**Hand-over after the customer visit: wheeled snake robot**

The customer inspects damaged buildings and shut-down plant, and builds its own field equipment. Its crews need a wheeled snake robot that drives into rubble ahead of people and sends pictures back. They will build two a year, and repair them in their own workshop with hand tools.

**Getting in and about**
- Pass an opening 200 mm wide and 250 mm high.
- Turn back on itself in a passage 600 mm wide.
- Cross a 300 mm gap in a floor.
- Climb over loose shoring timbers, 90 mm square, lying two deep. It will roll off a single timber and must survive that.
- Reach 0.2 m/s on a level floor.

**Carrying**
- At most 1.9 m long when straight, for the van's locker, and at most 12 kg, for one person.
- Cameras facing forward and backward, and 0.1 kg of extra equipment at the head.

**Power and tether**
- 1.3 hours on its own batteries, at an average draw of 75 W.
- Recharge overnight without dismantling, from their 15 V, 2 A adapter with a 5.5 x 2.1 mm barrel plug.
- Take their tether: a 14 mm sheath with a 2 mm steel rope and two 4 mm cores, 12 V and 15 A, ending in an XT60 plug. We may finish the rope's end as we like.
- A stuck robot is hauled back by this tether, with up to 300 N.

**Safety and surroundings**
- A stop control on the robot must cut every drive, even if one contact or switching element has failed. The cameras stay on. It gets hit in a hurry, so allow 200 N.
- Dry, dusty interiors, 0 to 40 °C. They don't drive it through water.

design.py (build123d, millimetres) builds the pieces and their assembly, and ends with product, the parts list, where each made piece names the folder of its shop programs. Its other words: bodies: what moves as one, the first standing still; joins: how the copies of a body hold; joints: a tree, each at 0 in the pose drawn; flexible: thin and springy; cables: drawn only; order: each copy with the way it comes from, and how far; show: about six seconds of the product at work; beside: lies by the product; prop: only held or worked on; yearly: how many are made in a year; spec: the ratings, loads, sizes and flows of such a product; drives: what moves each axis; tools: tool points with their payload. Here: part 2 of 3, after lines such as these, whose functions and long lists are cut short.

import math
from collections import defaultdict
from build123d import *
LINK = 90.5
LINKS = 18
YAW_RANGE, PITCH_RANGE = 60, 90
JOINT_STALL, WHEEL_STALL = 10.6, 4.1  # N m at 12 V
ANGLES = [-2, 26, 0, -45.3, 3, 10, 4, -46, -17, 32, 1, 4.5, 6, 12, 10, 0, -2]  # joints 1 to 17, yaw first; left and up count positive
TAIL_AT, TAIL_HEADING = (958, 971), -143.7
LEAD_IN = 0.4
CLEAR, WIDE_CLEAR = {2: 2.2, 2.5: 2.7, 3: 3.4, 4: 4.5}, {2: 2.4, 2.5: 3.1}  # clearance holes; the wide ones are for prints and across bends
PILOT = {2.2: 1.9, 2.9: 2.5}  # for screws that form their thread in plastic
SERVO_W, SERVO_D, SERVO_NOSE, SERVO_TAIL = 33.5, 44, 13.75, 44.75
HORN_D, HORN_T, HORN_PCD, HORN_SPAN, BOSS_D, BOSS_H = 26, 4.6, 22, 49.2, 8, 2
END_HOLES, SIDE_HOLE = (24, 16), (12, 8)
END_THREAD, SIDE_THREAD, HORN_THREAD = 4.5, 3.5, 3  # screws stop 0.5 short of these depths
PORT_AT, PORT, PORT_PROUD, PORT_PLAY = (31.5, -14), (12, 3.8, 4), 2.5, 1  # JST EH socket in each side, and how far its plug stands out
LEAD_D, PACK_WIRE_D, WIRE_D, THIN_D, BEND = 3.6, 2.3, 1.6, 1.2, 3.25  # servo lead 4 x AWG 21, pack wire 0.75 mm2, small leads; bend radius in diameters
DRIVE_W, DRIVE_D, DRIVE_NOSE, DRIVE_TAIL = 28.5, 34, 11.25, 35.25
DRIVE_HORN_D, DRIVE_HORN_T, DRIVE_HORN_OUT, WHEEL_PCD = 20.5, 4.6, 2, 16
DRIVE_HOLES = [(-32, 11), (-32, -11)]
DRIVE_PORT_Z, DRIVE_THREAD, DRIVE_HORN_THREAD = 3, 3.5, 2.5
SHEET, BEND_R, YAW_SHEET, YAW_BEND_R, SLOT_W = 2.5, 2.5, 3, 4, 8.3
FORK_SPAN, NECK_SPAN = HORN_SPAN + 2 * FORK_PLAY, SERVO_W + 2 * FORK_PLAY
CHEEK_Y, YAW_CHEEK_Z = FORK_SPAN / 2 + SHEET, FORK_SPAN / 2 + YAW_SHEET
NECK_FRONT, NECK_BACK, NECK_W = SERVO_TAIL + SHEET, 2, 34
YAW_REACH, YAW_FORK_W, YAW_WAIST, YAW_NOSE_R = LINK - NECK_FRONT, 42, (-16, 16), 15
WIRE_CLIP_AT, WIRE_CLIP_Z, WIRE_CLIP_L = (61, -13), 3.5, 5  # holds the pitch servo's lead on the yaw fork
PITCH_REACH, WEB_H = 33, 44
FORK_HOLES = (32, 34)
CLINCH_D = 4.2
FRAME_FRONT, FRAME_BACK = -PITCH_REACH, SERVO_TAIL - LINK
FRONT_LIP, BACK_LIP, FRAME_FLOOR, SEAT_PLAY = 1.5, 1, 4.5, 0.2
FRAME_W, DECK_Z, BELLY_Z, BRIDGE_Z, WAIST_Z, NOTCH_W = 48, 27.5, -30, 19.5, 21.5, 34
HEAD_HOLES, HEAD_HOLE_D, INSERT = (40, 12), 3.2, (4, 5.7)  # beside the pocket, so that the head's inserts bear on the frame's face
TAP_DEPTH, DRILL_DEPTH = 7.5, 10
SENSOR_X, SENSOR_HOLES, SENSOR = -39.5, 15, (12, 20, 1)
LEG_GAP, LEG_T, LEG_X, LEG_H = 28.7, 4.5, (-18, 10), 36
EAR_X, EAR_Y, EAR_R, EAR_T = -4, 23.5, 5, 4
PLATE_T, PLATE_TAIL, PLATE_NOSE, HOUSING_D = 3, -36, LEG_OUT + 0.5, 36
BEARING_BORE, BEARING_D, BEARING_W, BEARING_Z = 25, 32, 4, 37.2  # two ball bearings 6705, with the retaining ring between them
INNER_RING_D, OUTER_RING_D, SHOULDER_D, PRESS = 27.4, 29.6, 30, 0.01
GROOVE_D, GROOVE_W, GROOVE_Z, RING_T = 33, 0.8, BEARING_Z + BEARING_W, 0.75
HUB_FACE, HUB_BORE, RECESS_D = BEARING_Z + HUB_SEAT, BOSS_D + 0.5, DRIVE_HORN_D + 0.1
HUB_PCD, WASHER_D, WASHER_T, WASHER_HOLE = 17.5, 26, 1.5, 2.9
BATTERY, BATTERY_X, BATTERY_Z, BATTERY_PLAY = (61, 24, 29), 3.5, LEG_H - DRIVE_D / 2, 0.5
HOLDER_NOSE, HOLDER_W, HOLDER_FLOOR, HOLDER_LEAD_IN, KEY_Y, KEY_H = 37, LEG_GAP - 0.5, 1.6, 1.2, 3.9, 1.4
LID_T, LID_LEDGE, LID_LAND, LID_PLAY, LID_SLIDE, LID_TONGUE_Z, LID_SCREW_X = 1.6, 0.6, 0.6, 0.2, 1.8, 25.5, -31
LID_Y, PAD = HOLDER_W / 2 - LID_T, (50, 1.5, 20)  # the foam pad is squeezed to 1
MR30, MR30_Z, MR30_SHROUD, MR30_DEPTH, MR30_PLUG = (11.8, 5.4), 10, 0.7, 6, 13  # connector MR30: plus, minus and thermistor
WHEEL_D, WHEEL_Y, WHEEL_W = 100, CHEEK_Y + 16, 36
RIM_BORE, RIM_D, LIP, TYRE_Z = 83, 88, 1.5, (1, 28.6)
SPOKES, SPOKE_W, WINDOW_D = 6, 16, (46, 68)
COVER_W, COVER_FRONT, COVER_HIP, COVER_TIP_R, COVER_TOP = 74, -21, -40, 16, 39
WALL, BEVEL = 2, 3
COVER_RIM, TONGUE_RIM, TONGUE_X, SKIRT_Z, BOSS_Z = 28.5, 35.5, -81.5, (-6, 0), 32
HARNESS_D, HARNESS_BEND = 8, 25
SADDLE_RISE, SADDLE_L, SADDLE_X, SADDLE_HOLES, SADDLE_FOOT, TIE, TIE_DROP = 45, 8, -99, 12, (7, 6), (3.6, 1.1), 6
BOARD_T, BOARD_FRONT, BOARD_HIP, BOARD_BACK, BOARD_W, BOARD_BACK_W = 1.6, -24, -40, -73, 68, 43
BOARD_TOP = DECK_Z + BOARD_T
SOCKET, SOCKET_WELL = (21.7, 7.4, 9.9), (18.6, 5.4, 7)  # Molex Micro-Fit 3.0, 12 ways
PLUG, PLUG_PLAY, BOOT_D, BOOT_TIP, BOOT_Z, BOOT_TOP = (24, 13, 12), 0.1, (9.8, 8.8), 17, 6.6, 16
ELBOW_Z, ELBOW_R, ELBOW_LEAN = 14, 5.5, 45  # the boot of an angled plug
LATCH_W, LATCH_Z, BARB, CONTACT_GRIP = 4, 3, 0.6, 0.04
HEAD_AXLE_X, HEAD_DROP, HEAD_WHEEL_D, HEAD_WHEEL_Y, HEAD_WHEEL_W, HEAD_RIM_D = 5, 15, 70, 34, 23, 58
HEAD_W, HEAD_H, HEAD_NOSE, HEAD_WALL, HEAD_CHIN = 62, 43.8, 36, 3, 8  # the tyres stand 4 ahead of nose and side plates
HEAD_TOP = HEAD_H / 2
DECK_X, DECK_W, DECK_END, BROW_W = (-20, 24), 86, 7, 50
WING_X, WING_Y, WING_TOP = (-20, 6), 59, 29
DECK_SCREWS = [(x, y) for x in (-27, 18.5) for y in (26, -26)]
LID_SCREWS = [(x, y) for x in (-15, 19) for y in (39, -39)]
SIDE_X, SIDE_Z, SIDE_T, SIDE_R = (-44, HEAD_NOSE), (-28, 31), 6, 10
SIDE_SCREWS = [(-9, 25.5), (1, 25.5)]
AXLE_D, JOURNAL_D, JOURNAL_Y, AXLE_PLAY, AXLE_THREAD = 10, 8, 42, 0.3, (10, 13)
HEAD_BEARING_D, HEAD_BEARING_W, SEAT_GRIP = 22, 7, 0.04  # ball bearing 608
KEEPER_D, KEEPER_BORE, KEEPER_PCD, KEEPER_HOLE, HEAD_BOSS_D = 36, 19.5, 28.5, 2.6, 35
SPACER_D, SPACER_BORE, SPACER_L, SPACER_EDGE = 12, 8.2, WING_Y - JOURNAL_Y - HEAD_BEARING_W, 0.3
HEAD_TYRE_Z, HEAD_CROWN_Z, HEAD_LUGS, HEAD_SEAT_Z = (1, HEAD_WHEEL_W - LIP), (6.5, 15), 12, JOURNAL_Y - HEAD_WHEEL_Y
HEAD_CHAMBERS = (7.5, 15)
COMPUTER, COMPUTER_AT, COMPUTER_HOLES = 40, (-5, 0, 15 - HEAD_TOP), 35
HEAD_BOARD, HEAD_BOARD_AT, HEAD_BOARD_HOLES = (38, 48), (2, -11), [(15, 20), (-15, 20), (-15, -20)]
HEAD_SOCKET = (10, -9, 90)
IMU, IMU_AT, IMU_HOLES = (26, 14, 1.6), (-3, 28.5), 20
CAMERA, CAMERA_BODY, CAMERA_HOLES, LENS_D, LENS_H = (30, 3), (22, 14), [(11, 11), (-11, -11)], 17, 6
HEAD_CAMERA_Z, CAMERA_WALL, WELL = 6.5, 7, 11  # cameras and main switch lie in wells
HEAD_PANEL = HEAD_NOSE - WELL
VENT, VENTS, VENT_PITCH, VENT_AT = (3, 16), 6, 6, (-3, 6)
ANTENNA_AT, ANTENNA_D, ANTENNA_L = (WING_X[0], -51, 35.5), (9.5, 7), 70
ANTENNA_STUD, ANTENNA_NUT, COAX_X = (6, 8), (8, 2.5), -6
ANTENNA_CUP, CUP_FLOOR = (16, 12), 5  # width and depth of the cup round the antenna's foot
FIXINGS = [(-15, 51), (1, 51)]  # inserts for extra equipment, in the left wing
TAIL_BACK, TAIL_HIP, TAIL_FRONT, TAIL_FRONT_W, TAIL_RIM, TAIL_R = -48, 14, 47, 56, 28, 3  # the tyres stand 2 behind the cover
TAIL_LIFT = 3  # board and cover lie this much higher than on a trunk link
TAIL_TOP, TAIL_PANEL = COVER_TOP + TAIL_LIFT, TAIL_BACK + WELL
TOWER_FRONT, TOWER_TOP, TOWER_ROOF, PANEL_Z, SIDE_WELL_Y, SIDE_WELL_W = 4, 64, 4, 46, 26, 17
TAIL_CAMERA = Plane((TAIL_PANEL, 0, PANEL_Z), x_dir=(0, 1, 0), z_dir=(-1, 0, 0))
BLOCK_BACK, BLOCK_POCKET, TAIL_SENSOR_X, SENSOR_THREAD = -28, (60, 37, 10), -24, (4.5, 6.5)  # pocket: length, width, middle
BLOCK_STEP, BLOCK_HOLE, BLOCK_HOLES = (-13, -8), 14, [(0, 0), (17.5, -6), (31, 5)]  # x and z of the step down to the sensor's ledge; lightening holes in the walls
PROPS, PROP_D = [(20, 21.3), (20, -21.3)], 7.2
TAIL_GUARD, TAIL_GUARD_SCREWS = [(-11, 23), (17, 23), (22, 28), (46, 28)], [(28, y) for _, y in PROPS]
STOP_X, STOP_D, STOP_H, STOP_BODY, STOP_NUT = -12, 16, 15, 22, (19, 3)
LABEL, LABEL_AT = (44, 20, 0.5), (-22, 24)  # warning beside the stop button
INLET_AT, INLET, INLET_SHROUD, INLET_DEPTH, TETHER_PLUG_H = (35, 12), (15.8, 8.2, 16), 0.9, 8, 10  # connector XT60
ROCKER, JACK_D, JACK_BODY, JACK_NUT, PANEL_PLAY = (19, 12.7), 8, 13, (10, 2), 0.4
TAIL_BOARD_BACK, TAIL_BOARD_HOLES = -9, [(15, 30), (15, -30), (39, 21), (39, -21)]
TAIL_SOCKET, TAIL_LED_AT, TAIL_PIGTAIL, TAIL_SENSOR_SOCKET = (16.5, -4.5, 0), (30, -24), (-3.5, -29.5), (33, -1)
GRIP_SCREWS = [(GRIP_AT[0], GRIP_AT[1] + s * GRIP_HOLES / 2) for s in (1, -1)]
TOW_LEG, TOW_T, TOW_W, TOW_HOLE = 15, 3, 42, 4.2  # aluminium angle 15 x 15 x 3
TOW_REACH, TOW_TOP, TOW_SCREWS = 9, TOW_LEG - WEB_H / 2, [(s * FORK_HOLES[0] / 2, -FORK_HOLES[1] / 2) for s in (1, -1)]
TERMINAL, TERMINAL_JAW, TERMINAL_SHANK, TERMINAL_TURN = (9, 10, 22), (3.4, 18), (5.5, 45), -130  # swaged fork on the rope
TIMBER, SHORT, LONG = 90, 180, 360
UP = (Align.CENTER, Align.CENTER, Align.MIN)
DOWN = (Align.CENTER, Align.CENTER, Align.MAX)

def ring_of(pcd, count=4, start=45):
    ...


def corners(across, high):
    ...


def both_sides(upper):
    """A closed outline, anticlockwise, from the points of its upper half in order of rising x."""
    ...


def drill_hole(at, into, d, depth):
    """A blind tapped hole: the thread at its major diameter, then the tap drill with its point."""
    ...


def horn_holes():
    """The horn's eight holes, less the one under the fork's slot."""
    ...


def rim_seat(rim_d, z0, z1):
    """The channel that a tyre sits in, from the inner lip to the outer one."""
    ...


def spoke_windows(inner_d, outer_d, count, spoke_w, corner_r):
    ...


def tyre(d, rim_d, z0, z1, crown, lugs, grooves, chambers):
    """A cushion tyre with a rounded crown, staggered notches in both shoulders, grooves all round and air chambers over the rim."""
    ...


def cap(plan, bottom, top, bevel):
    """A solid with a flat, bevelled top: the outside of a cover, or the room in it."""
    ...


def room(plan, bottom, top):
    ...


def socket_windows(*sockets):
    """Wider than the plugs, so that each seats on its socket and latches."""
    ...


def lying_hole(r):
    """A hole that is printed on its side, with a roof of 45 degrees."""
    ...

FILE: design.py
def make_head_body():
    inside = HEAD_W / 2 - HEAD_WALL
    with BuildPart() as body:
        with BuildSketch(Plane.XZ):
            Polygon((FRAME_FRONT, -HEAD_TOP), (HEAD_NOSE - HEAD_CHIN, -HEAD_TOP), (HEAD_NOSE, HEAD_CHIN - HEAD_TOP), (HEAD_NOSE, HEAD_TOP), (FRAME_FRONT, HEAD_TOP), align=None)
        extrude(amount=HEAD_W / 2, both=True)
        with BuildSketch(Plane.XZ):
            floor, front, chin = WALL - HEAD_TOP, HEAD_NOSE - HEAD_WALL, HEAD_CHIN - 1
            Polygon((FRAME_FRONT + HEAD_WALL, floor), (front - chin, floor), (front, floor + chin), (front, HEAD_TOP), (FRAME_FRONT + HEAD_WALL, HEAD_TOP), align=None)
        extrude(amount=inside, both=True, mode=Mode.SUBTRACT)
        with BuildSketch(Plane.XZ):  # the camera's well and the wall behind it
            Polygon((HEAD_PANEL - CAMERA_WALL, floor), (front - chin, floor), (front, floor + chin), (front, HEAD_TOP), (HEAD_PANEL - CAMERA_WALL, HEAD_TOP), align=None)
        extrude(amount=CAMERA[0] / 2 + HEAD_WALL, both=True)
        with Locations((HEAD_PANEL, 0, HEAD_CAMERA_Z)):
            Box(WELL, CAMERA[0] + 1, CAMERA[0] + 1, align=(Align.MIN, Align.CENTER, Align.CENTER), mode=Mode.SUBTRACT)
        # corner posts for the deck, posts for the computer, a tunnel for the axle
        with Locations(*[(x, y, 0) for x, y in DECK_SCREWS]):
            Box(7, 7, HEAD_H)
        with Locations(*[(FRAME_FRONT, y, -HEAD_TOP) for y in (HEAD_HOLES[0] / 2 + 3, -HEAD_HOLES[0] / 2 - 3)]):
            Box(8, 14, HEAD_H, align=(Align.MIN, Align.CENTER, Align.MIN))
        with Locations(*[(COMPUTER_AT[0] + x, y, -HEAD_TOP) for x, y in corners(COMPUTER_HOLES, COMPUTER_HOLES)]):
            Cylinder(3, HEAD_TOP + COMPUTER_AT[2], align=UP)
        with Locations((HEAD_AXLE_X, 0, -HEAD_TOP)):
            Box(AXLE_D + 6, HEAD_W, HEAD_TOP + COMPUTER_AT[2] - 1.4, align=UP)
        extrude(Plane.XZ * Pos(HEAD_AXLE_X, -HEAD_DROP) * lying_hole((AXLE_D + AXLE_PLAY) / 2), amount=HEAD_W, both=True, mode=Mode.SUBTRACT)
        with Locations(*[(x, y, HEAD_TOP) for x, y in DECK_SCREWS]):
            Cylinder(PILOT[2.9] / 2, 9, align=DOWN, mode=Mode.SUBTRACT)
        with Locations(*[(COMPUTER_AT[0] + x, y, COMPUTER_AT[2]) for x, y in corners(COMPUTER_HOLES, COMPUTER_HOLES)]):
            Cylinder(PILOT[2.2] / 2, 7, align=DOWN, mode=Mode.SUBTRACT)
        with BuildSketch(Plane.YZ.offset(FRAME_FRONT)):  # heat-set inserts
            with Locations(*corners(*HEAD_HOLES)):
                Circle(INSERT[0] / 2)
        extrude(amount=INSERT[1] + 1, mode=Mode.SUBTRACT)
        extrude(Plane.YZ.offset(HEAD_PANEL) * Pos(0, HEAD_CAMERA_Z) * camera_cutout(), amount=-CAMERA_WALL, mode=Mode.SUBTRACT)
        with BuildSketch(Plane.XZ):  # vents for the computer, behind the wheels
            with Locations(VENT_AT), GridLocations(VENT_PITCH, 0, VENTS, 1):
                SlotOverall(VENT[1], VENT[0], rotation=90)
        extrude(amount=HEAD_W, both=True, mode=Mode.SUBTRACT)
    return body.part


def camera_cutout():
    with BuildSketch() as cutout:
        add(lying_hole((CAMERA_BODY[0] + PANEL_PLAY) / 2))
        with Locations(*CAMERA_HOLES):
            Circle(PILOT[2.2] / 2)
    return cutout.sketch


def make_head_deck():
    top, floor, middle = COVER_TOP - WALL, HEAD_TOP + WALL, sum(DECK_X) / 2
    with BuildPart() as deck:
        with Locations((middle, 0, HEAD_TOP)):
            Box(DECK_X[1] - DECK_X[0], DECK_W, top - HEAD_TOP, align=UP)
        with BuildSketch(Plane.XZ):  # the sloping brow over the camera
            Polygon((middle, HEAD_TOP), (HEAD_NOSE, HEAD_TOP), (HEAD_NOSE, floor), (DECK_X[1], top), (middle, top), align=None)
        extrude(amount=BROW_W / 2, both=True)
        with Locations((FRAME_FRONT + FRONT_LIP + 0.5, 0, HEAD_TOP)):  # the floor closes the body from end to end
            Box(HEAD_NOSE - FRAME_FRONT - FRONT_LIP - 0.5, HEAD_W, WALL, align=(Align.MIN, Align.CENTER, Align.MIN))
        with Locations((WING_X[0], 0, HEAD_TOP)):  # wings over the wheels carry the side plates
            Box(WING_X[1] - WING_X[0], 2 * WING_Y, WING_TOP - HEAD_TOP, align=(Align.MIN, Align.CENTER, Align.MIN))
        with Locations((WING_X[0], DECK_W / 2 - 1, HEAD_TOP)):  # the left one rises to the lid's underside and takes extra equipment
            Box(WING_X[1] - WING_X[0], WING_Y - DECK_W / 2 + 1, top - HEAD_TOP, align=Align.MIN)
        with Locations((middle, 0, floor)):
            Box(DECK_X[1] - DECK_X[0] - 2 * WALL, DECK_W - 2 * DECK_END, top, align=UP, mode=Mode.SUBTRACT)
        # posts for the head board and the attitude sensor
        posts = [(HEAD_BOARD_AT[0] + x, HEAD_BOARD_AT[1] + y) for x, y in HEAD_BOARD_HOLES] + [(IMU_AT[0] + s * IMU_HOLES / 2, IMU_AT[1]) for s in (1, -1)]
        with Locations(*[(x, y, HEAD_TOP) for x, y in posts]):
            Cylinder(2.75, DECK_Z - HEAD_TOP, align=UP)
            Cylinder(PILOT[2.2] / 2, DECK_Z - HEAD_TOP, align=UP, mode=Mode.SUBTRACT)
        with BuildSketch(Plane.XY.offset(HEAD_TOP)):
            with Locations(*DECK_SCREWS):
                Circle(1.6)
            with Locations((middle, 17)):  # way down for the leads
                RectangleRounded(22, 8, 2)
        extrude(amount=WALL, mode=Mode.SUBTRACT)
        with Locations(*[(x, y, top) for x, y in FIXINGS]):
            Cylinder(INSERT[0] / 2, INSERT[1] + 1, align=DOWN, mode=Mode.SUBTRACT)
        with Locations(*[(x, y, top) for x, y in LID_SCREWS]):
            Cylinder(PILOT[2.9] / 2, 9, align=DOWN, mode=Mode.SUBTRACT)
        with Locations(*[(x, s * WING_Y, z) for x, z in SIDE_SCREWS for s in (1, -1)]):
            Cylinder(PILOT[2.9] / 2, 18, rotation=(90, 0, 0), mode=Mode.SUBTRACT)
        # the antenna's foot stands in a cup that is one with wing and wall, and takes a knock off its stud
        seat, half = Plane(ANTENNA_AT, (0, 1, 0), (1, 0, 0)), ANTENNA_CUP[0] / 2
        with BuildSketch(seat.offset(CUP_FLOOR)) as cup:
            with Locations((0, half)):
                Rectangle(2 * half, ANTENNA_AT[2] + half - HEAD_TOP, align=(Align.CENTER, Align.MAX))
            fillet(cup.vertices().group_by(Axis.Y)[-1], ANTENNA_AT[2] + half - top)
        extrude(amount=-CUP_FLOOR - ANTENNA_CUP[1])
        extrude(seat * lying_hole((ANTENNA_D[0] + PANEL_PLAY) / 2), amount=-ANTENNA_CUP[1], mode=Mode.SUBTRACT)
        extrude(seat * lying_hole((ANTENNA_STUD[0] + PANEL_PLAY) / 2), amount=CUP_FLOOR, mode=Mode.SUBTRACT)
        with Locations((COAX_X, -DECK_W / 2, top)):  # notch for its lead
            Box(3, 2 * DECK_END, 3, align=DOWN, mode=Mode.SUBTRACT)
    return deck.part


def make_head_lid():
    x, y, turn = HEAD_SOCKET
    with BuildPart() as lid:
        with Locations((sum(DECK_X) / 2, 0, COVER_TOP - WALL)):
            Box(DECK_X[1] - DECK_X[0], DECK_W, WALL, align=UP)
        chamfer(lid.edges().group_by(Axis.Z)[-1], 1)
        with Locations(*[(u, v, COVER_TOP) for u, v in LID_SCREWS]):
            Cylinder(1.6, WALL, align=DOWN, mode=Mode.SUBTRACT)
        extrude(socket_windows((HEAD_BOARD_AT[0] + x, HEAD_BOARD_AT[1] + y, turn)), amount=WALL, mode=Mode.SUBTRACT)
    return lid.part


def make_right_side_plate():
    """Inner face on z = 0; x forward and y up."""
    size, middle = (SIDE_X[1] - SIDE_X[0], SIDE_Z[1] - SIDE_Z[0]), (sum(SIDE_X) / 2, sum(SIDE_Z) / 2)
    with BuildPart() as plate:
        with BuildSketch():
            with Locations(middle):
                RectangleRounded(*size, SIDE_R)
        extrude(amount=SIDE_T)
        chamfer(plate.edges().group_by(Axis.Z)[-1], 2)
        with BuildSketch(Plane.XY.offset(SIDE_T)):  # sunk panel
            with Locations(middle):
                RectangleRounded(size[0] - 16, 18, 3)
        extrude(amount=-1, mode=Mode.SUBTRACT)
        with Locations(*SIDE_SCREWS):
            Cylinder(1.6, SIDE_T, align=UP, mode=Mode.SUBTRACT)
        with Locations((HEAD_AXLE_X, -HEAD_DROP)):
            Cylinder(CLEAR[4] / 2, SIDE_T, align=UP, mode=Mode.SUBTRACT)
    return plate.part


def make_left_side_plate():
    return mirror(make_right_side_plate(), Plane.YZ)


def axle_end():
    """Half section of one end of the head's axle, from its tip to the bar."""
    journal, end = (JOURNAL_D - 0.01) / 2, WING_Y - 0.2
    return [(journal - LEAD_IN, end), (journal, end - LEAD_IN), (journal, JOURNAL_Y), (AXLE_D / 2 - 0.2, JOURNAL_Y), (AXLE_D / 2, JOURNAL_Y - 0.2)]


def make_head_axle():
    end = axle_end()[0][1]
    with BuildPart() as axle:
        with BuildSketch(Plane.XZ):
            Polygon((0, 0), (AXLE_D / 2, 0), *axle_end()[::-1], (0, end), align=None)
        revolve()
        add(drill_hole((0, 0, end), (0, 0, -1), 4, AXLE_THREAD), mode=Mode.SUBTRACT)
        mirror(about=Plane.XY)
    return axle.part


def make_axle_spacer():
    with BuildPart() as spacer:
        Cylinder(SPACER_D / 2, SPACER_L, align=UP)
        Cylinder(SPACER_BORE / 2, SPACER_L, align=UP, mode=Mode.SUBTRACT)
        chamfer(spacer.edges().filter_by(GeomType.CIRCLE).group_by(Axis.Z)[-1], SPACER_EDGE)
    return spacer.part


def make_head_wheel():
    lip, bore, seat, top = HEAD_RIM_D / 2 + LIP, HEAD_RIM_D / 2 - 2.5, (HEAD_BEARING_D - SEAT_GRIP) / 2, HEAD_SEAT_Z + HEAD_BEARING_W
    with BuildPart() as wheel:
        with BuildSketch(Plane.XZ):
            Polygon((bore, 0), (lip, 0), *rim_seat(HEAD_RIM_D, *HEAD_TYRE_Z), (lip, HEAD_WHEEL_W), (seat - 1.5, HEAD_WHEEL_W), (seat - 1.5, top), (seat, top),
                    (seat, HEAD_SEAT_Z + LEAD_IN), (seat + LEAD_IN, HEAD_SEAT_Z), (HEAD_BOSS_D / 2, HEAD_SEAT_Z), (HEAD_BOSS_D / 2, HEAD_WHEEL_W - 3), (bore, HEAD_WHEEL_W - 3), align=None)
        revolve()
        extrude(Plane.XY.offset(HEAD_WHEEL_W - 3) * spoke_windows(HEAD_BOSS_D + 2, 2 * bore - 2, SPOKES, 5, 2), amount=3, mode=Mode.SUBTRACT)
        with Locations(*[(x, y, HEAD_SEAT_Z) for x, y in ring_of(KEEPER_PCD, 3, 0)]):
            Cylinder(PILOT[2.2] / 2, 9, align=UP, mode=Mode.SUBTRACT)
    return wheel.part


def make_bearing_keeper():
    with BuildPart() as keeper:
        with BuildSketch():
            Circle(KEEPER_D / 2)
            Circle(KEEPER_BORE / 2, mode=Mode.SUBTRACT)
            with Locations(*ring_of(KEEPER_PCD, 3, 0)):
                Circle(KEEPER_HOLE / 2, mode=Mode.SUBTRACT)
        extrude(amount=SHEET)
    return keeper.part


def make_head_tyre():
    with BuildPart() as part:
        add(tyre(HEAD_WHEEL_D, HEAD_RIM_D, *HEAD_TYRE_Z, HEAD_CROWN_Z, HEAD_LUGS, [sum(HEAD_TYRE_Z) / 2], HEAD_CHAMBERS))
    return part.part


def tail_block_plan():
    with BuildSketch() as plan:
        with Locations((BLOCK_BACK, 0)):
            Rectangle(NECK_FRONT - BLOCK_BACK, HORN_SPAN, align=(Align.MIN, Align.CENTER))
        chamfer(plan.vertices().group_by(Axis.X)[0], 1)
        with Locations((BLOCK_POCKET[2], 0)):
            RectangleRounded(*BLOCK_POCKET[:2], 6, mode=Mode.SUBTRACT)
    return plan.sketch


def make_tail_block():
    with BuildPart() as block:
        extrude(tail_block_plan(), amount=SERVO_W / 2, both=True)
        with Locations((BLOCK_STEP[0], 0, BLOCK_STEP[1])):
            Box(LINK, HORN_SPAN, SERVO_W, align=(Align.MAX, Align.CENTER, Align.MIN), mode=Mode.SUBTRACT)
        with Locations(*[(x, 0, z) for x, z in BLOCK_HOLES]):
            Cylinder(BLOCK_HOLE / 2, HORN_SPAN, rotation=(90, 0, 0), mode=Mode.SUBTRACT)
        with Locations((NECK_FRONT, 0, 0)):
            Cylinder(BLOCK_HOLE / 2, 20, rotation=(0, 90, 0), mode=Mode.SUBTRACT)
        with Locations(*[(x, 0, z) for x, z in ring_of(HORN_PCD)]):
            Cylinder(1.25, HORN_SPAN, rotation=(90, 0, 0), mode=Mode.SUBTRACT)
        with Locations(*[(NECK_FRONT, y, z) for y, z in corners(*END_HOLES[::-1])]):
            Cylinder(1.25, 20, rotation=(0, 90, 0), mode=Mode.SUBTRACT)
        for x, y in PROPS:
            add(drill_hole((x, y, SERVO_W / 2), (0, 0, -1), 3, (TAP_DEPTH, DRILL_DEPTH)), mode=Mode.SUBTRACT)
        for x, y in TAIL_GUARD_SCREWS:
            add(drill_hole((x, y, -SERVO_W / 2), (0, 0, 1), 3, (TAP_DEPTH, DRILL_DEPTH)), mode=Mode.SUBTRACT)
        for s in (1, -1):
            add(drill_hole((TAIL_SENSOR_X, s * SENSOR_HOLES / 2, -SERVO_W / 2), (0, 0, 1), 2, SENSOR_THREAD), mode=Mode.SUBTRACT)
    return block.part


def make_tail_cover():
    """A low deck for the plugs, and a tower that lifts the stop button above them and sinks camera, switch and charging socket into its back."""
    with BuildSketch() as deck:
        Polygon(*both_sides([(TAIL_PANEL, COVER_W / 2), (TAIL_HIP, COVER_W / 2), (TAIL_FRONT, TAIL_FRONT_W / 2)]), align=None)
        fillet(deck.vertices(), 4.5)
    with BuildSketch() as tower:
        with Locations((TAIL_BACK, 0)):
            RectangleRounded(TOWER_FRONT - TAIL_BACK, COVER_W, TAIL_R, align=(Align.MIN, Align.CENTER))
    with BuildPart() as cover:
        add(cap(deck.sketch, TAIL_RIM, TAIL_TOP, BEVEL))
        add(cap(tower.sketch, TAIL_RIM, TOWER_TOP, 1))
        add(room(deck.sketch, TAIL_RIM, TAIL_TOP - WALL), mode=Mode.SUBTRACT)
        with BuildSketch(Plane.XY.offset(TAIL_RIM)):
            with Locations((TAIL_PANEL + WALL, 0)):
                RectangleRounded(TOWER_FRONT - TAIL_PANEL - 2 * WALL, COVER_W - 2 * WALL, TAIL_R - WALL, align=(Align.MIN, Align.CENTER))
        extrude(amount=TOWER_TOP - TOWER_ROOF - TAIL_RIM, mode=Mode.SUBTRACT)
        # the camera's pad stands on the fork's web, two props and a foot on the tail block: they take a blow on the stop button
        with Locations((TAIL_PANEL, 0, WEB_H / 2)):
            Box(CAMERA_WALL, CAMERA[0], TOWER_TOP - WEB_H / 2, align=(Align.MIN, Align.CENTER, Align.MIN))
        with Locations((TAIL_FRONT, 0, SERVO_W / 2)):
            Box(WALL, YAW_FORK_W, TAIL_RIM - SERVO_W / 2, align=(Align.MAX, Align.CENTER, Align.MIN))
        with Locations(*[(x, y, SERVO_W / 2) for x, y in PROPS]):
            Cylinder(PROP_D / 2, TAIL_TOP - SERVO_W / 2, align=UP)
            Cylinder(CLEAR[3] / 2, TAIL_TOP, align=UP, mode=Mode.SUBTRACT)
        # bosses for the board and the cord grip, ribbed to the wall where they stand close to it
        with BuildSketch(Plane.XY.offset(BOSS_Z + TAIL_LIFT)):
            with Locations(*TAIL_BOARD_HOLES[:2]):
                Rectangle(3, 10.4)
        extrude(amount=COVER_TOP - WALL - BOSS_Z)
        with Locations(*[(x, y, BOARD_TOP + TAIL_LIFT) for x, y in TAIL_BOARD_HOLES]):
            Cylinder(2.75, COVER_TOP - BOARD_TOP, align=UP)
            Cylinder(PILOT[2.2] / 2, 7, align=UP, mode=Mode.SUBTRACT)
        with Locations(*[(x, y, TOWER_TOP) for x, y in GRIP_SCREWS]):
            Cylinder(3.5, COVER_TOP - BOSS_Z, align=DOWN)
            CounterSinkHole(PILOT[2.9] / 2, PILOT[2.9] / 2 + LEAD_IN, COVER_TOP - BOSS_Z, counter_sink_angle=90)
        extrude(Pos(0, 0, TAIL_LIFT) * socket_windows(TAIL_SOCKET), amount=WALL, mode=Mode.SUBTRACT)
        with BuildSketch(Plane.XY.offset(TAIL_TOP)):
            with Locations(INLET_AT):
                Rectangle(INLET[0] + PANEL_PLAY, INLET[1] + PANEL_PLAY)
            with Locations(TAIL_LED_AT):
                Circle(1.5)
        extrude(amount=-WALL, mode=Mode.SUBTRACT)
        with Locations((STOP_X, 0, TOWER_TOP)):
            Cylinder((STOP_D + PANEL_PLAY) / 2, TOWER_ROOF, align=DOWN, mode=Mode.SUBTRACT)
        panel = Plane((TAIL_PANEL, 0, PANEL_Z), (0, 1, 0), (1, 0, 0))
        with BuildSketch(panel):
            Rectangle(CAMERA[0] + 1, CAMERA[0] + 1)
            with Locations((SIDE_WELL_Y, 0), (-SIDE_WELL_Y, 0)):
                Rectangle(SIDE_WELL_W, CAMERA[0] + 1)
        extrude(amount=-WELL, mode=Mode.SUBTRACT)
        with BuildSketch(panel):
            with Locations((SIDE_WELL_Y, 0)):
                Rectangle(ROCKER[1] + PANEL_PLAY, ROCKER[0] + PANEL_PLAY)
            with Locations((-SIDE_WELL_Y, 0)):
                Circle((JACK_D + PANEL_PLAY) / 2)
        extrude(amount=WALL, mode=Mode.SUBTRACT)
        extrude(TAIL_CAMERA * camera_cutout(), amount=-CAMERA_WALL, mode=Mode.SUBTRACT)
    return cover.part


# ---------------------------------------------------------------- bought pieces
def make_joint_servo():
    with BuildPart() as case:
        with BuildSketch():
            with Locations((-SERVO_NOSE, 0)):
                RectangleRounded(SERVO_NOSE + SERVO_TAIL, SERVO_W, 3, align=(Align.MIN, Align.CENTER))
        extrude(amount=SERVO_D / 2, both=True)
        with Locations(*[(0, 0, s * HORN_SPAN / 2) for s in (1, -1)]):
            Cylinder(HORN_D / 2 + 0.2, 2 * HORN_T + 0.2, mode=Mode.SUBTRACT)
        Cylinder(BOSS_D / 2 + 0.03, SERVO_D, mode=Mode.SUBTRACT)
        with Locations(*[(SERVO_TAIL, y, z) for y, z in corners(*END_HOLES)]):
            Cylinder(1.25, 2 * END_THREAD, rotation=(0, 90, 0), mode=Mode.SUBTRACT)
        for s in (1, -1):
            with Locations(*[(SIDE_HOLE[0], s * SERVO_W / 2, z) for z in (SIDE_HOLE[1], -SIDE_HOLE[1])]):
                Cylinder(1.25, 2 * SIDE_THREAD, rotation=(90, 0, 0), mode=Mode.SUBTRACT)
            with Locations((PORT_AT[0], s * SERVO_W / 2, PORT_AT[1])):
                Box(PORT[0], 2 * PORT[2], PORT[1], mode=Mode.SUBTRACT)
    return case.part


def make_joint_horn():  # the output horn and the idler opposite it are drawn as one piece
    with BuildPart() as horn:
        Cylinder(BOSS_D / 2, HORN_SPAN + 2 * BOSS_H)
        with Locations(*[(0, 0, s * (HORN_SPAN - HORN_T) / 2) for s in (1, -1)]):
            Cylinder(HORN_D / 2, HORN_T)
        with Locations(*ring_of(HORN_PCD, 8)):
            Cylinder(1.25, HORN_SPAN, mode=Mode.SUBTRACT)
    return horn.part

def make_wheel_servo():
    with BuildPart() as case:
        with BuildSketch():
            with Locations((DRIVE_NOSE, 0)):
                RectangleRounded(DRIVE_NOSE + DRIVE_TAIL, DRIVE_W, 2.5, align=(Align.MAX, Align.CENTER))
        extrude(amount=DRIVE_D)
        with Locations((0, 0, DRIVE_D)):
            Cylinder(DRIVE_HORN_D / 2 + 0.2, DRIVE_HORN_T - DRIVE_HORN_OUT + 0.1, align=DOWN, mode=Mode.SUBTRACT)
            Cylinder(BOSS_D / 2 + 0.03, 14, align=DOWN, mode=Mode.SUBTRACT)
        with Locations(*[(x, y, DRIVE_D) for x, y in DRIVE_HOLES]):
            Cylinder(1.25, DRIVE_THREAD, align=DOWN, mode=Mode.SUBTRACT)
        with Locations((-DRIVE_TAIL, 0, DRIVE_PORT_Z)):
            Box(2 * PORT[2], *PORT[:2], mode=Mode.SUBTRACT)
    return case.part


def make_wheel_horn():
    with BuildPart() as horn:
        with Locations((0, 0, DRIVE_D + DRIVE_HORN_OUT)):
            Cylinder(DRIVE_HORN_D / 2, DRIVE_HORN_T, align=DOWN)
            with Locations((0, 0, BOSS_H)):
                Cylinder(BOSS_D / 2, 17, align=DOWN)
            with Locations(*ring_of(WHEEL_PCD, 8)):
                Cylinder(1, DRIVE_HORN_THREAD, align=DOWN, mode=Mode.SUBTRACT)
    return horn.part


def make_tube(outer, inner, length):
    with BuildPart() as tube:
        Cylinder(outer / 2, length, align=UP)
        Cylinder(inner / 2, length, align=UP, mode=Mode.SUBTRACT)
    return tube.part


def make_bearing_ring(outer):  # the wheel bearing's balls are drawn as one track on its inner ring
    with BuildPart() as ring:
        add(make_tube(BEARING_D, INNER_RING_D + 0.2, BEARING_W) if outer else make_tube(INNER_RING_D, BEARING_BORE, BEARING_W))
        with BuildSketch(Plane.XZ):
            with Locations(((BEARING_D + BEARING_BORE) / 4, BEARING_W / 2)):
                RegularPolygon(1.03 if outer else 1, 8, rotation=22.5)
        revolve(mode=Mode.SUBTRACT if outer else Mode.ADD)
    return ring.part


def make_retaining_ring():
    with BuildPart() as ring:
        add(make_tube(GROOVE_D, OUTER_RING_D, RING_T))
        with Locations((GROOVE_D / 2, 0, 0)):
            Box(8, 5, 4, mode=Mode.SUBTRACT)
    return ring.part


def keyed_section(size, inset=0):
    """Section of an XT or MR connector, with its two cut corners."""
    with BuildSketch(mode=Mode.PRIVATE) as section:
        Rectangle(*size[:2])
        chamfer(section.vertices().group_by(Axis.X)[-1], size[1] / 3)
        if inset:
            offset(amount=-inset, kind=Kind.INTERSECTION)
    return section.sketch


def make_battery():
    mouth = Plane.YZ.offset(PLATE_TAIL) * Pos(0, MR30_Z)
    with BuildPart() as pack:
        with Locations((BATTERY_X, HOLDER_FLOOR - HOLDER_W / 2, BATTERY_Z)):
            Box(*BATTERY, align=(Align.CENTER, Align.MIN, Align.CENTER))
        fillet(pack.edges().filter_by(Axis.X), 2)
        extrude(mouth * keyed_section(MR30), amount=BATTERY_X - PLATE_TAIL)
        extrude(mouth * keyed_section(MR30, MR30_SHROUD - CONTACT_GRIP / 2), amount=-MR30_DEPTH)
    return pack.part


def make_shrouded_plug(size, length, shroud, depth):
    """The half of an XT or MR connector that has the pins, with its mouth on z = 0."""
    with BuildPart() as plug:
        extrude(keyed_section(size), amount=-length)
        extrude(keyed_section(size, shroud), amount=-depth, mode=Mode.SUBTRACT)
    return plug.part


def make_floor_sensor():
    with BuildPart() as sensor:
        Box(*SENSOR, align=DOWN)
        with Locations((1.5, 0, 0)):
            Box(3, 5, 2.2, align=DOWN)
        with Locations((2 - SENSOR[0] / 2, 0, 0)):
            Box(4, 6, 4, align=DOWN)
        with Locations((0, SENSOR_HOLES / 2), (0, -SENSOR_HOLES / 2)):
            Cylinder(CLEAR[2] / 2, 4, mode=Mode.SUBTRACT)
    return sensor.part


def make_harness_socket():
    with BuildPart() as socket:
        Box(*SOCKET, align=UP)
        extrude(plug_nose(SOCKET[2]), amount=-SOCKET_WELL[2], mode=Mode.SUBTRACT)
        with BuildSketch(Plane.YZ):  # the ramp that the plug's latch catches behind
            side, catch = -SOCKET[1] / 2, SOCKET[2] - LATCH_Z
            Polygon((side, catch), (side, catch + 2.4), (side - BARB - PLUG_PLAY, catch), align=None)
        extrude(amount=LATCH_W / 4, both=True)
    return socket.part


def plug_nose(z, play=0):
    """The plug's section; one cut corner keys it."""
    with BuildSketch(Plane.XY.offset(z)) as nose:
        Rectangle(SOCKET_WELL[0] - play, SOCKET_WELL[1] - play)
        chamfer(nose.vertices().sort_by_distance((9, 9, 0))[0], 1.5)
    return nose.sketch


ELBOW_TIP = Pos(0, ELBOW_R, ELBOW_Z) * Rot(-ELBOW_LEAN, 0, 0) * Pos(0, -ELBOW_R, 0)


def make_harness_plug(straight, elbow=False):
    """An overmoulded plug with a thumb latch; its cable leaves straight up, or toward +x. An elbow on a straight boot leans it toward +y."""
    top = ELBOW_Z if elbow else BOOT_TOP
    with BuildPart() as plug:
        Box(*PLUG, align=UP)
        chamfer(plug.edges().group_by(Axis.Z)[-1], 1.5)
        root = PLUG[0] / 2 - 3
        with Locations(Pos(0, 0, PLUG[2]) if straight else Pos(root, 0, BOOT_Z) * Rot(0, 90, 0)):
            Cone(BOOT_D[0] / 2, BOOT_D[1] / 2, top - PLUG[2] if straight else BOOT_TIP - root, align=UP)
        if elbow:
            with BuildSketch(Plane.XY.offset(ELBOW_Z)):
                Circle(BOOT_D[1] / 2)
            revolve(axis=Axis((0, ELBOW_R, ELBOW_Z), (-1, 0, 0)), revolution_arc=ELBOW_LEAN)
        extrude(plug_nose(0, PLUG_PLAY), amount=PLUG_PLAY - SOCKET_WELL[2])
        tip, root, hook = -SOCKET[1] / 2 - PLUG_PLAY, PLUG[2] - 3, -LATCH_Z - PLUG_PLAY
        arm = tip - BARB - PLUG_PLAY
        with Locations((0, tip, 0)):
            Box(LATCH_W + 2, PLUG[1], root, align=(Align.CENTER, Align.MAX, Align.MIN), mode=Mode.SUBTRACT)
        with BuildSketch(Plane.YZ):
            Polygon((arm, root), (arm - 1, root), (arm - 1, hook - 2), (arm, hook - 2), (tip, hook), (arm, hook), align=None)
        extrude(amount=LATCH_W / 2, both=True)
    return plug.part


def make_servo_plug():
    """With the socket's mouth on z = 0."""
    with BuildPart() as plug:
        Box(PORT[0] - PLUG_PLAY, PORT[1] + CONTACT_GRIP, PORT[2], align=DOWN)
        Box(*PORT[:2], PORT_PROUD, align=UP)
    return plug.part


def make_rope_terminal():
    """A fork about its pin's axis z, with its lower cheek tapped; the rope is swaged into the shank along +x."""
    width, high, neck_x = TERMINAL
    with BuildPart() as terminal:
        with BuildSketch():
            Circle(width / 2)
            Rectangle(neck_x, width, align=(Align.MIN, Align.CENTER))
            Circle(2, mode=Mode.SUBTRACT)
        extrude(amount=high / 2, both=True)
        Cylinder(TOW_HOLE / 2, high, align=UP, mode=Mode.SUBTRACT)
        Box(2 * TERMINAL_JAW[1], width, TERMINAL_JAW[0], mode=Mode.SUBTRACT)
        with BuildSketch(Plane.YZ.offset(neck_x)):
            Circle(TERMINAL_SHANK[0] / 2)
        extrude(amount=TERMINAL_SHANK[1] - neck_x)
    return terminal.part


def make_cable_tie():
    with BuildPart() as tie:
        with BuildSketch(Plane.YZ):
            for more, mode in ((TIE[1], Mode.ADD), (0, Mode.SUBTRACT)):
                Circle(HARNESS_D / 2 + more, mode=mode)
                Rectangle(HARNESS_D + 2 * more, TIE_DROP + more, align=(Align.CENTER, Align.MAX), mode=mode)
        extrude(amount=TIE[0] / 2, both=True)
        with Locations((0, HARNESS_D / 2, 0)):
            Box(TIE[0] + 2.5, 4, 4.5, align=(Align.CENTER, Align.MIN, Align.CENTER))
    return tie.part


def make_wire_clip():
    with BuildPart() as clip:
        Box(9, 9, 1, align=UP)
        Box(WIRE_CLIP_L, LEAD_D + 2.4, WIRE_CLIP_Z + LEAD_D / 2 + 0.6, align=UP)
        with Locations((0, 0, WIRE_CLIP_Z)):
            Cylinder(LEAD_D / 2, WIRE_CLIP_L, rotation=(0, 90, 0), mode=Mode.SUBTRACT)
            Box(WIRE_CLIP_L, LEAD_D / 2, LEAD_D, align=UP, mode=Mode.SUBTRACT)
    return clip.part


def make_antenna():
    foot, tip, stud = ANTENNA_D[0] / 2, ANTENNA_D[1] / 2, ANTENNA_STUD[0] / 2
    with BuildPart() as antenna:
        with BuildSketch(Plane.XZ):
            Polygon((0, -ANTENNA_STUD[1]), (stud, -ANTENNA_STUD[1]), (stud, 0), (foot, 0), (foot, 14), (foot - 0.5, 15), (tip, ANTENNA_L), (0, ANTENNA_L), align=None)
        revolve()
        fillet(antenna.edges().filter_by(GeomType.CIRCLE).sort_by(Axis.Z)[-1], 2.5)
    return antenna.part


def make_charging_socket():
    with BuildPart() as jack:
        Cylinder(5, 2, align=UP)
        Cylinder(JACK_D / 2, 8, align=DOWN)
        Cylinder(3.25, JACK_BODY, align=DOWN)
        with BuildSketch(Plane.XY.offset(2)):  # for a barrel plug 5.5 x 2.1
            Circle(2.8)
            Circle(1, mode=Mode.SUBTRACT)
        extrude(amount=-11, mode=Mode.SUBTRACT)
    return jack.part


def make_camera():
    with BuildPart() as camera:
        with BuildSketch():
            RectangleRounded(CAMERA[0], CAMERA[0], 4)
            with Locations(*CAMERA_HOLES):
                Circle(1.2, mode=Mode.SUBTRACT)
        extrude(amount=CAMERA[1])
        Cylinder(CAMERA_BODY[0] / 2, CAMERA_BODY[1], align=DOWN)
        Cylinder(LENS_D / 2, CAMERA[1] + LENS_H, align=UP)
        chamfer(camera.edges().group_by(Axis.Z)[-1], 0.8)
        with Locations((0, 0, CAMERA[1] + LENS_H)):
            Cylinder(LENS_D / 2 - 2.5, 3, align=DOWN, mode=Mode.SUBTRACT)
    return camera.part


def make_camera_lens():
    with BuildPart() as lens:
        Cylinder(LENS_D / 2 - 2.5, 2.5, align=UP)
        fillet(lens.edges().group_by(Axis.Z)[-1], 2)
    return lens.part


def make_computer():
    with BuildPart() as computer:
        Box(COMPUTER, COMPUTER, BOARD_T, align=UP)
        Box(16, 16, 8, align=UP)
        with Locations((0, 15, 0)):
            Box(22, 5, 8, align=UP)
        with Locations(*corners(COMPUTER_HOLES, COMPUTER_HOLES)):
            Cylinder(1.3, 4, mode=Mode.SUBTRACT)
    return computer.part


def make_attitude_sensor():
    with BuildPart() as imu:
        Box(*IMU, align=UP)
        Box(5, 4, 2.8, align=UP)
        with Locations((0, 2 - IMU[1] / 2, 0)):
            Box(8, 4, 5, align=UP)
        with Locations((IMU_HOLES / 2, 0), (-IMU_HOLES / 2, 0)):
            Cylinder(1.3, 4, mode=Mode.SUBTRACT)
    return imu.part


def make_stop_button():
    with BuildPart() as button:
        with BuildSketch(Plane.XZ):
            Polygon((0, -STOP_BODY), (7, -STOP_BODY), (7, -11), (STOP_D / 2, -11), (STOP_D / 2, 0), (9.5, 0), (9.5, 3), (6, 3), (6, 7), (12, 7), (12, 12), (9, STOP_H - 0.5), (0, STOP_H), align=None)
        revolve()
    return button.part


def make_panel_nut(d, across, high):
    with BuildPart() as nut:
        with BuildSketch():
            RegularPolygon(across / 2, 6, major_radius=False)
            Circle(d / 2, mode=Mode.SUBTRACT)
        extrude(amount=high)
    return nut.part


def make_tether_plug():
    with BuildPart() as plug:
        extrude(keyed_section(INLET), amount=TETHER_PLUG_H)
        extrude(keyed_section(INLET, INLET_SHROUD - CONTACT_GRIP / 2), amount=-INLET_DEPTH)
    return plug.part


def make_rocker_switch():
    with BuildPart() as switch:
        Box(21, 15, 2, align=UP)
        Box(*ROCKER, 11, align=DOWN)
        Box(7.8, 4.8, 17.1, align=DOWN)
        end, panel = ROCKER[0] / 2, -WALL - 0.1
        with Locations(*[(s * end, 0, -1) for s in (1, -1)]):
            Box(4, 8, 9, align=DOWN, mode=Mode.SUBTRACT)
        with BuildSketch(Plane.XZ):  # the wings that snap behind the panel
            Polygon((end - 0.8, -10), (end, -10), (end, -5), (end + PANEL_PLAY / 2 + BARB, panel), (end - 0.8, panel), align=None)
            mirror(about=Plane.YZ)
        extrude(amount=3, both=True)
        with BuildSketch(Plane.XZ):
            Polygon((-8, 2), (8.3, 2), (8, 5.1), (-8, 2.9), align=None)
        extrude(amount=5, both=True)
    return switch.part


def make_clinch_nut():
    with BuildPart() as nut:
        Cylinder(3.15, 1.5, align=UP)
        Cylinder(CLINCH_D / 2, 0.9, align=DOWN)
        Cylinder(1.5, 4, mode=Mode.SUBTRACT)
    return nut.part


def make_insert():
    with BuildPart() as insert:
        Cylinder(INSERT[0] / 2, INSERT[1], align=DOWN)
        Cylinder(1.5, INSERT[1], align=DOWN, mode=Mode.SUBTRACT)
    return insert.part


HEADS = {"ISO4762": {2: (3.8, 2, 1.5), 2.5: (4.5, 2.5, 2), 3: (5.5, 3, 2.5)}, "ISO7380": {2.5: (4.7, 1.4, 1.5), 3: (5.7, 1.65, 2), 4: (7.6, 2.2, 2.5)},
         "ISO10642": {3: (6.72, 1.86, 2)}, "ISO7050": {2.2: (4.4, 1.1, 2), 2.9: (5.5, 1.3, 2.8)}, "TAPPING": {2.2: (4.2, 1.8, 2), 2.9: (5.5, 2.4, 2.8)}}  # head diameter, height and drive
SCREWS = {"Screw M2x4": ("ISO4762", 2, 4), "Screw M2x10": ("ISO4762", 2, 10), "Screw M2.5x5": ("ISO7380", 2.5, 5), "Screw M2.5x6": ("ISO7380", 2.5, 6),
          "Screw M2.5x8": ("ISO4762", 2.5, 8), "Screw M2.5x12": ("ISO7380", 2.5, 12), "Screw M3x8": ("ISO7380", 3, 8), "Screw M3x16": ("ISO7380", 3, 16),
          "Screw M3x18": ("ISO4762", 3, 18), "Screw M3x20": ("ISO7380", 3, 20), "Screw M3x35": ("ISO7380", 3, 35), "Screw M4x12": ("ISO7380", 4, 12),
          "Countersunk screw M3x10": ("ISO10642", 3, 10), "Tapping screw 2.2x6.5": ("TAPPING", 2.2, 6.5),
          "Tapping screw 2.2x9.5": ("TAPPING", 2.2, 9.5), "Tapping screw 2.9x9.5": ("TAPPING", 2.9, 9.5), "Tapping screw 2.9x13": ("TAPPING", 2.9, 13)}
WASHER_SCREWS, CAPTIVE_WASHER = {"Washer screw M2.5x6": ("ISO7380", 2.5, 6), "Washer screw M2.5x10": ("ISO4762", 2.5, 10)}, (6, 0.5)
LID_SCREW, SADDLE_SCREW = ("ISO7050", 2.2, 9.5), ("ISO7050", 2.9, 9.5)


def make_screw(kind, d, length):
    across, high, drive = HEADS[kind][d]
    sunk, tapping = kind in ("ISO10642", "ISO7050"), kind in ("TAPPING", "ISO7050")
    r, top = across / 2, 0 if sunk else high
    raised = {"ISO4762": [(d / 2, 0), (r, 0), (r, 0.9 * high), (r - 0.1 * high, high)], "ISO7380": [(d / 2, 0), (r, 0), (r, 0.15 * high), (0.8 * r, 0.62 * high), (0.45 * r, high)],
              "TAPPING": [(d / 2, 0), (r, 0), (r, 0.55 * high), (0.66 * r, high)]}
    head = [(d / 2, -high), (r, 0)] if sunk else raised[kind]
    tip = [(0.1 * d, -length), (d / 2, 0.8 * d - length)] if tapping else [(0.38 * d, -length), (d / 2, 0.12 * d - length)]
    with BuildPart() as screw:
        with BuildSketch(Plane.XZ):
            Polygon((0, -length), *tip, *head, (0, top), align=None)
        revolve()
        with BuildSketch(Plane.XY.offset(top)):
            if tapping:
                Rectangle(drive, drive / 4)
                Rectangle(drive / 4, drive)
            else:
                RegularPolygon(drive / 2, 6, major_radius=False)
        extrude(amount=-0.55 * high, mode=Mode.SUBTRACT)
    return screw.part


def make_washer_screw(kind, d, length):
    plain = make_screw(kind, d, length)
    with BuildPart() as screw:
        Cylinder(CAPTIVE_WASHER[0] / 2, CAPTIVE_WASHER[1], align=UP)
        with Locations((0, 0, CAPTIVE_WASHER[1])):
            add(plain)
    return screw.part


def make_battery_pad():
    with BuildPart() as pad:
        Box(*PAD)
    return pad.part


def make_warning_label():
    with BuildPart() as label:
        Box(*LABEL, align=UP)
    return label.part


def make_timber(length):
    with BuildPart() as timber:
        Box(length, TIMBER, TIMBER, align=Align.MIN)
    return timber.part


# ---------------------------------------------------------------- where everything sits
def link_frames():
    """Each link's frame, worked forward from the tail, which stands on the floor."""
    frames = {LINKS: Pos(*TAIL_AT, WHEEL_D / 2) * Rot(0, 0, TAIL_HEADING)}
    for k in range(LINKS - 1, 0, -1):
        bend = Pos(LINK, 0, 0) * Rot(0, 0, ANGLES[k - 1]) * Pos(LINK, 0, 0) if k % 2 else Rot(0, -ANGLES[k - 1], 0)
        frames[k] = frames[k + 1] * bend
    return frames


F = link_frames()
ROOT = 9  # the middle link
TRUNKS = range(1, LINKS, 2)
X, Y, Z = (1, 0, 0), (0, 1, 0), (0, 0, 1)
BACK, RIGHT, BELOW = (-1, 0, 0), (0, -1, 0), (0, 0, -1)
places = defaultdict(list)
bodies = {f"link {k}": [] for k in (ROOT, *F)}
joins, joints, drives, cables, steps = [], [], [], [], []


def point(frame, p=(0, 0, 0)):
    return tuple(round(v, 4) for v in (frame * Pos(*p)).position)


def way(frame, d):
    return [round(v, 6) for v in (frame * Pos(*Vector(d).normalized())).position - frame.position]


def put(piece, body, at):
    places[piece].append(at)
    bodies.setdefault(body, []).append(f"{piece}-{len(places[piece])}")
    return bodies[body][-1]


def step(names, frame=None, side=Z, travel=25):
    return {"put": names, "from": way(frame, side), "travel": travel} if frame else {"put": names}


def screws(piece, body, frame, spots, side, travel=20):
    """Screws whose heads bear at the spots and face that side, and the step that puts them in."""
    return step([put(piece, body, frame * Plane(p, z_dir=side).location) for p in spots], frame, side, travel)


def group(name, inner, frame, side, travel):
    return [{"group": name, "steps": inner}, step([f"@{name}"], frame, side, travel)]


def slid_in(name, inner, frame, *moves):
    """A group whose way out is several straight moves (side, travel)."""
    return [{"group": name, "steps": inner}, {"put": [f"@{name}"], "path": [[travel * v for v in way(frame, side)] for side, travel in moves]}]


def lead(d, finish, *stations):
    """A cable through stations (link number, frame, point, direction)."""
    cables.append({"d": d, "finish": finish, "through": [[f"link {k}", point(frame, p), way(frame, along)] for k, frame, p, along in stations]})


def side_frame(k, s):
    """On a cheek of link k's pitch fork, z outward; s = 1 is the left one."""
    return F[k] * Rot(-90 * s, 0, 0) * Pos(0, 0, CHEEK_Y)


def driven_side(k):
    return 1 if (k // 2) % 2 else -1


def joint_servo(k, at):
    """The servo of joint k: its case on link k, its horn on the link behind."""
    pair = [put("Joint servo", f"link {k}", at), put("Joint horn", f"link {k + 1}", at * Rot(0, 0, -ANGLES[k - 1] if k % 2 else ANGLES[k - 1]))]
    name, reach = (f"yaw {k}", YAW_RANGE) if k % 2 else (f"pitch {k}", PITCH_RANGE)
    ahead, axis = k < ROOT, Vector(way(at, Z if k % 2 else BELOW))
    joints.append({"name": name, "type": "hinge", "on": f"link {k + ahead}", "moves": f"link {k + 1 - ahead}", "at": point(at), "axis": list(axis if ahead else -axis),
                   "range": [-reach - ANGLES[k - 1], reach - ANGLES[k - 1]]})
    # Rated is a fifth of stall, and holds one span out level. Two spans ask half of stall, for the seconds of a climb; a longer stretch lies on its wheels.
    drives.append({"joint": name, "by": pair, "rated": 2.1, "peak": JOINT_STALL, "speed": 180, "brake": False})
    return pair


def horn_screws(piece, k, at, cheek, driven=True):
    """Seven screws into the horn carry the servo's torque; four hold the idler, or each side of the tail block."""
    return [screws(piece, f"link {k}", at, [(x, y, s * cheek) for x, y in (horn_holes() if driven and s > 0 else ring_of(HORN_PCD))], (0, 0, s), 12) for s in (1, -1)]


def floor_sensor(k, at):
    return [step([put("Floor sensor", f"link {k}", at)], at, BELOW), screws("Screw M2x4", f"link {k}", at, [(0, s * SENSOR_HOLES / 2, -SENSOR[2]) for s in (1, -1)], BELOW)]


def servo_plug(k, mouth, side, servo):
    """A lead's plug in a servo of link k, whose socket faces that side."""
    plug = put("Servo plug", f"link {k}", F[k] * Plane(mouth, Z if side == BACK else X, side).location)
    joins.append([plug, next(name for name in bodies[f"link {k}"] if name.startswith(servo)), "press"])  # its keying ribs and friction lock are left out
    return step([plug], F[k], side, PORT[2] + 1)


def yaw_port(k):
    return PORT_AT[0] - LINK, -driven_side(k) * SERVO_W / 2, PORT_AT[1]


def drive_port(k):
    return -DRIVE_TAIL, driven_side(k) * (CHEEK_Y + LEG_H - DRIVE_D + DRIVE_PORT_Z), 0


def pitch_fork(k):
    body, f = f"link {k}", F[k]
    fork = put("Pitch fork", body, f * Rot(90, 0, 0))
    nuts = {s: [put("Clinch nut", body, f * Plane((EAR_X, s * FORK_SPAN / 2, z), z_dir=(0, -s, 0)).location) for z in (EAR_Y, -EAR_Y)] for s in (1, -1)}
    joins.extend([nut, fork, "press"] for s in nuts for nut in nuts[s])  # self-clinching, the sheet flows into the nut's groove
    return [step([fork]), *(step(nuts[s], f, (0, -s, 0), 10) for s in nuts)]


def tail_fork():
    """The last pitch fork takes the tow bracket before it goes onto the tail block."""
    body, f = f"link {LINKS}", F[LINKS]
    bracket = put("Tow bracket", body, f * Pos(-PITCH_REACH, 0, TOW_TOP) * Rot(0, 180, 0))
    nuts = [put("Clinch nut", body, f * Plane((-PITCH_REACH - TOW_T, y, z), z_dir=BACK).location) for y, z in TOW_SCREWS]
    joins.extend([nut, bracket, "press"] for nut in nuts)
    return [*pitch_fork(LINKS), *group("tow bracket", [step([bracket]), step(nuts, f, BACK, 15)], f, BACK, 15),
            screws("Screw M3x8", body, f, [(SHEET - PITCH_REACH, y, z) for y, z in TOW_SCREWS], X)]


def trunk(k):
    """Frame, yaw servo, floor sensor and pitch fork of a trunk link."""
    body, f = f"link {k}", F[k]
    inner = [step([put("Link frame" if k > 1 else "Head frame", body, f)]), step(joint_servo(k, f * Pos(-LINK, 0, 0)), f, BACK),
             screws("Screw M2.5x8", body, f, [(FRAME_BACK + FRAME_FLOOR, y, z) for y, z in corners(*END_HOLES)], X), *floor_sensor(k, f * Pos(SENSOR_X, 0, -WAIST_Z))]
    if k > 1:
        inner += [*group(f"fork {k}", pitch_fork(k), f, X, 20), screws("Screw M3x8", body, f, [(FRAME_FRONT + SHEET, y, z) for y, z in corners(*FORK_HOLES)], X)]
    return inner


def neck(k):
    """A yaw fork on the end of its pitch servo, or of the tail block."""
    body, f = f"link {k}", F[k]
    if k < LINKS:
        order = [step(joint_servo(k, f * Rot(-90, 0, 0))), step([put("Neck frame", body, f * Rot(0, 0, 180))], f, X, 50),
                 *(screws("Screw M2.5x5", body, f, [(SIDE_HOLE[0], y, s * (NECK_SPAN / 2 + SHEET)) for y in (SIDE_HOLE[1], -SIDE_HOLE[1])], (0, 0, s), 12) for s in (1, -1))]
    else:
        order = [step([put("Tail block", body, f)]), *floor_sensor(k, f * Pos(TAIL_SENSOR_X, 0, -SERVO_W / 2) * Rot(0, 0, 180))]
    fork = put("Yaw fork", body, f * Pos(LINK, 0, 0))
    order += [step([fork], f, X), screws("Washer screw M2.5x10", body, f, [(NECK_FRONT + YAW_SHEET, y, z) for y, z in corners(*END_HOLES[::-1])], X)]
    if k < LINKS:
        clip = put("Wire clip", body, f * Pos(*WIRE_CLIP_AT, YAW_CHEEK_Z))
        joins.append([clip, fork, "glue"])
        order.append(step([clip], f, Z))
    return order


def wheel_unit(k, s):
    """One side of an axle: the carrier with its two bearings and its servo or battery, and the wheel."""
    body, f, driven = f"link {k}", side_frame(k, s), s == driven_side(k)
    name = f"wheel {k // 2 + 1} {'left' if s > 0 else 'right'}"
    carrier, hub = put("Wheel carrier", body, f), put("Drive hub" if driven else "Free hub", name, f * Pos(0, 0, HUB_FACE))
    bearings = [[put("Bearing outer ring", body, f * Pos(0, 0, z)), put("Bearing inner ring", name, f * Pos(0, 0, z))] for z in (BEARING_Z, HUB_FACE - BEARING_W)]
    ring = put("Retaining ring", body, f * Pos(0, 0, GROOVE_Z))
    order = [step([carrier]), *group(f"hub of {name}", [step([hub]), step(bearings[0], f, Z, 15)], f, Z, 15), step([ring], f, Z, 12), step(bearings[1], f, Z, 12)]
    tail_screws, last = [(x, y, LEG_H + PLATE_T) for x, y in DRIVE_HOLES], []
    if driven:
        pair = [put("Wheel servo", body, f * Pos(0, 0, LEG_H - DRIVE_D)), put("Wheel horn", name, f * Pos(0, 0, LEG_H - DRIVE_D))]
        order += [step(pair, f, BELOW, 45), screws("Screw M2.5x6", body, f, tail_screws, Z),
                  screws("Screw M2x10", name, f, [(x, y, HUB_FACE) for x, y in ring_of(WHEEL_PCD, start=0)], Z)]
        last = [servo_plug(k, drive_port(k), BACK, "Wheel servo")]
        drives.append({"joint": name, "by": pair, "rated": 0.8, "peak": WHEEL_STALL, "speed": 276, "brake": False})
    else:
        holder, battery, lid = put("Battery holder", body, f), put("Battery", body, f), put("Battery lid", body, f)
        pad = put("Battery pad", body, f * Pos(BATTERY_X, LID_Y - PAD[1] / 2, BATTERY_Z))
        plug = put("Battery plug", body, f * Plane((PLATE_TAIL, 0, MR30_Z), Y, X).location)
        joins.extend([[pad, lid, "glue"], [plug, battery, "press"]])  # sprung contacts hold the plug
        drawer = [step([holder]), step([battery], f, Y, 35), *slid_in(f"battery lid {k}", [step([lid]), step([pad], f, RIGHT)], f, (BACK, LID_SLIDE), (Y, 10)),
                  screws("Lid screw", body, f, [(LID_SCREW_X, LID_Y + LID_T, BATTERY_Z)], Y)]
        last = [*slid_in(f"battery {k}", drawer, f, (X, 64), (Z, 50)), screws("Tapping screw 2.2x9.5", body, f, tail_screws, Z), step([plug], f, BACK, MR30_DEPTH + 1)]
    steps.extend([*group(f"carrier of {name}", order, f, Z, 20), screws("Screw M3x8", body, f, [(EAR_X, y, EAR_T) for y in (EAR_Y, -EAR_Y)], Z)])
    w = f * Pos(0, 0, WHEEL_Y - CHEEK_Y)
    wheel, tread = put("Wheel", name, w), put("Tyre", name, w)
    # Seats of K6 and k5 only centre the bearings, whose C3 clearance allows for the two fits: the ring lies between their outer races, and flange and wheel shut in the inner ones.
    joins.extend([[ring, carrier, "snap"], [tread, wheel, "glue"], *([race, seat, "press"] for races in bearings for race, seat in zip(races, (carrier, hub)))])
    joints.append({"name": name, "type": "hinge", "on": body, "moves": name, "at": point(f, (0, 0, GROOVE_Z)), "axis": way(F[k], Y)})
    return [*last, *group(name, [step([wheel]), step([tread], w, BELOW, 35)], w, Z, 40), step([put("Wheel washer", name, w * Pos(0, 0, WHEEL_W))], w, Z),
            screws("Screw M2.5x12", name, w, [(x, y, WHEEL_W + WASHER_T) for x, y in ring_of(HUB_PCD)], Z)]


def socket_on(board, k, x, y, turn, piece, lift=0):
    """A harness socket on its board, and the plug in it."""
    at = F[k] * Pos(x, y, BOARD_TOP + lift) * Rot(0, 0, turn)
    socket, plug = put("Harness socket", f"link {k}", at), put(piece, f"link {k}", at * Pos(0, 0, SOCKET[2]))
    joins.extend([[socket, board, "solder"], [plug, socket, "snap"]])  # the socket's pins, which go through the board, are left out
    return socket, plug


def camera(k, at):
    body = f"link {k}"
    return [step([put("Camera", body, at), put("Camera lens", body, at * Pos(0, 0, CAMERA[1] + LENS_H - 3))], at, Z),
            screws("Tapping screw 2.2x9.5", body, at, [(x, y, CAMERA[1]) for x, y in CAMERA_HOLES], Z)]
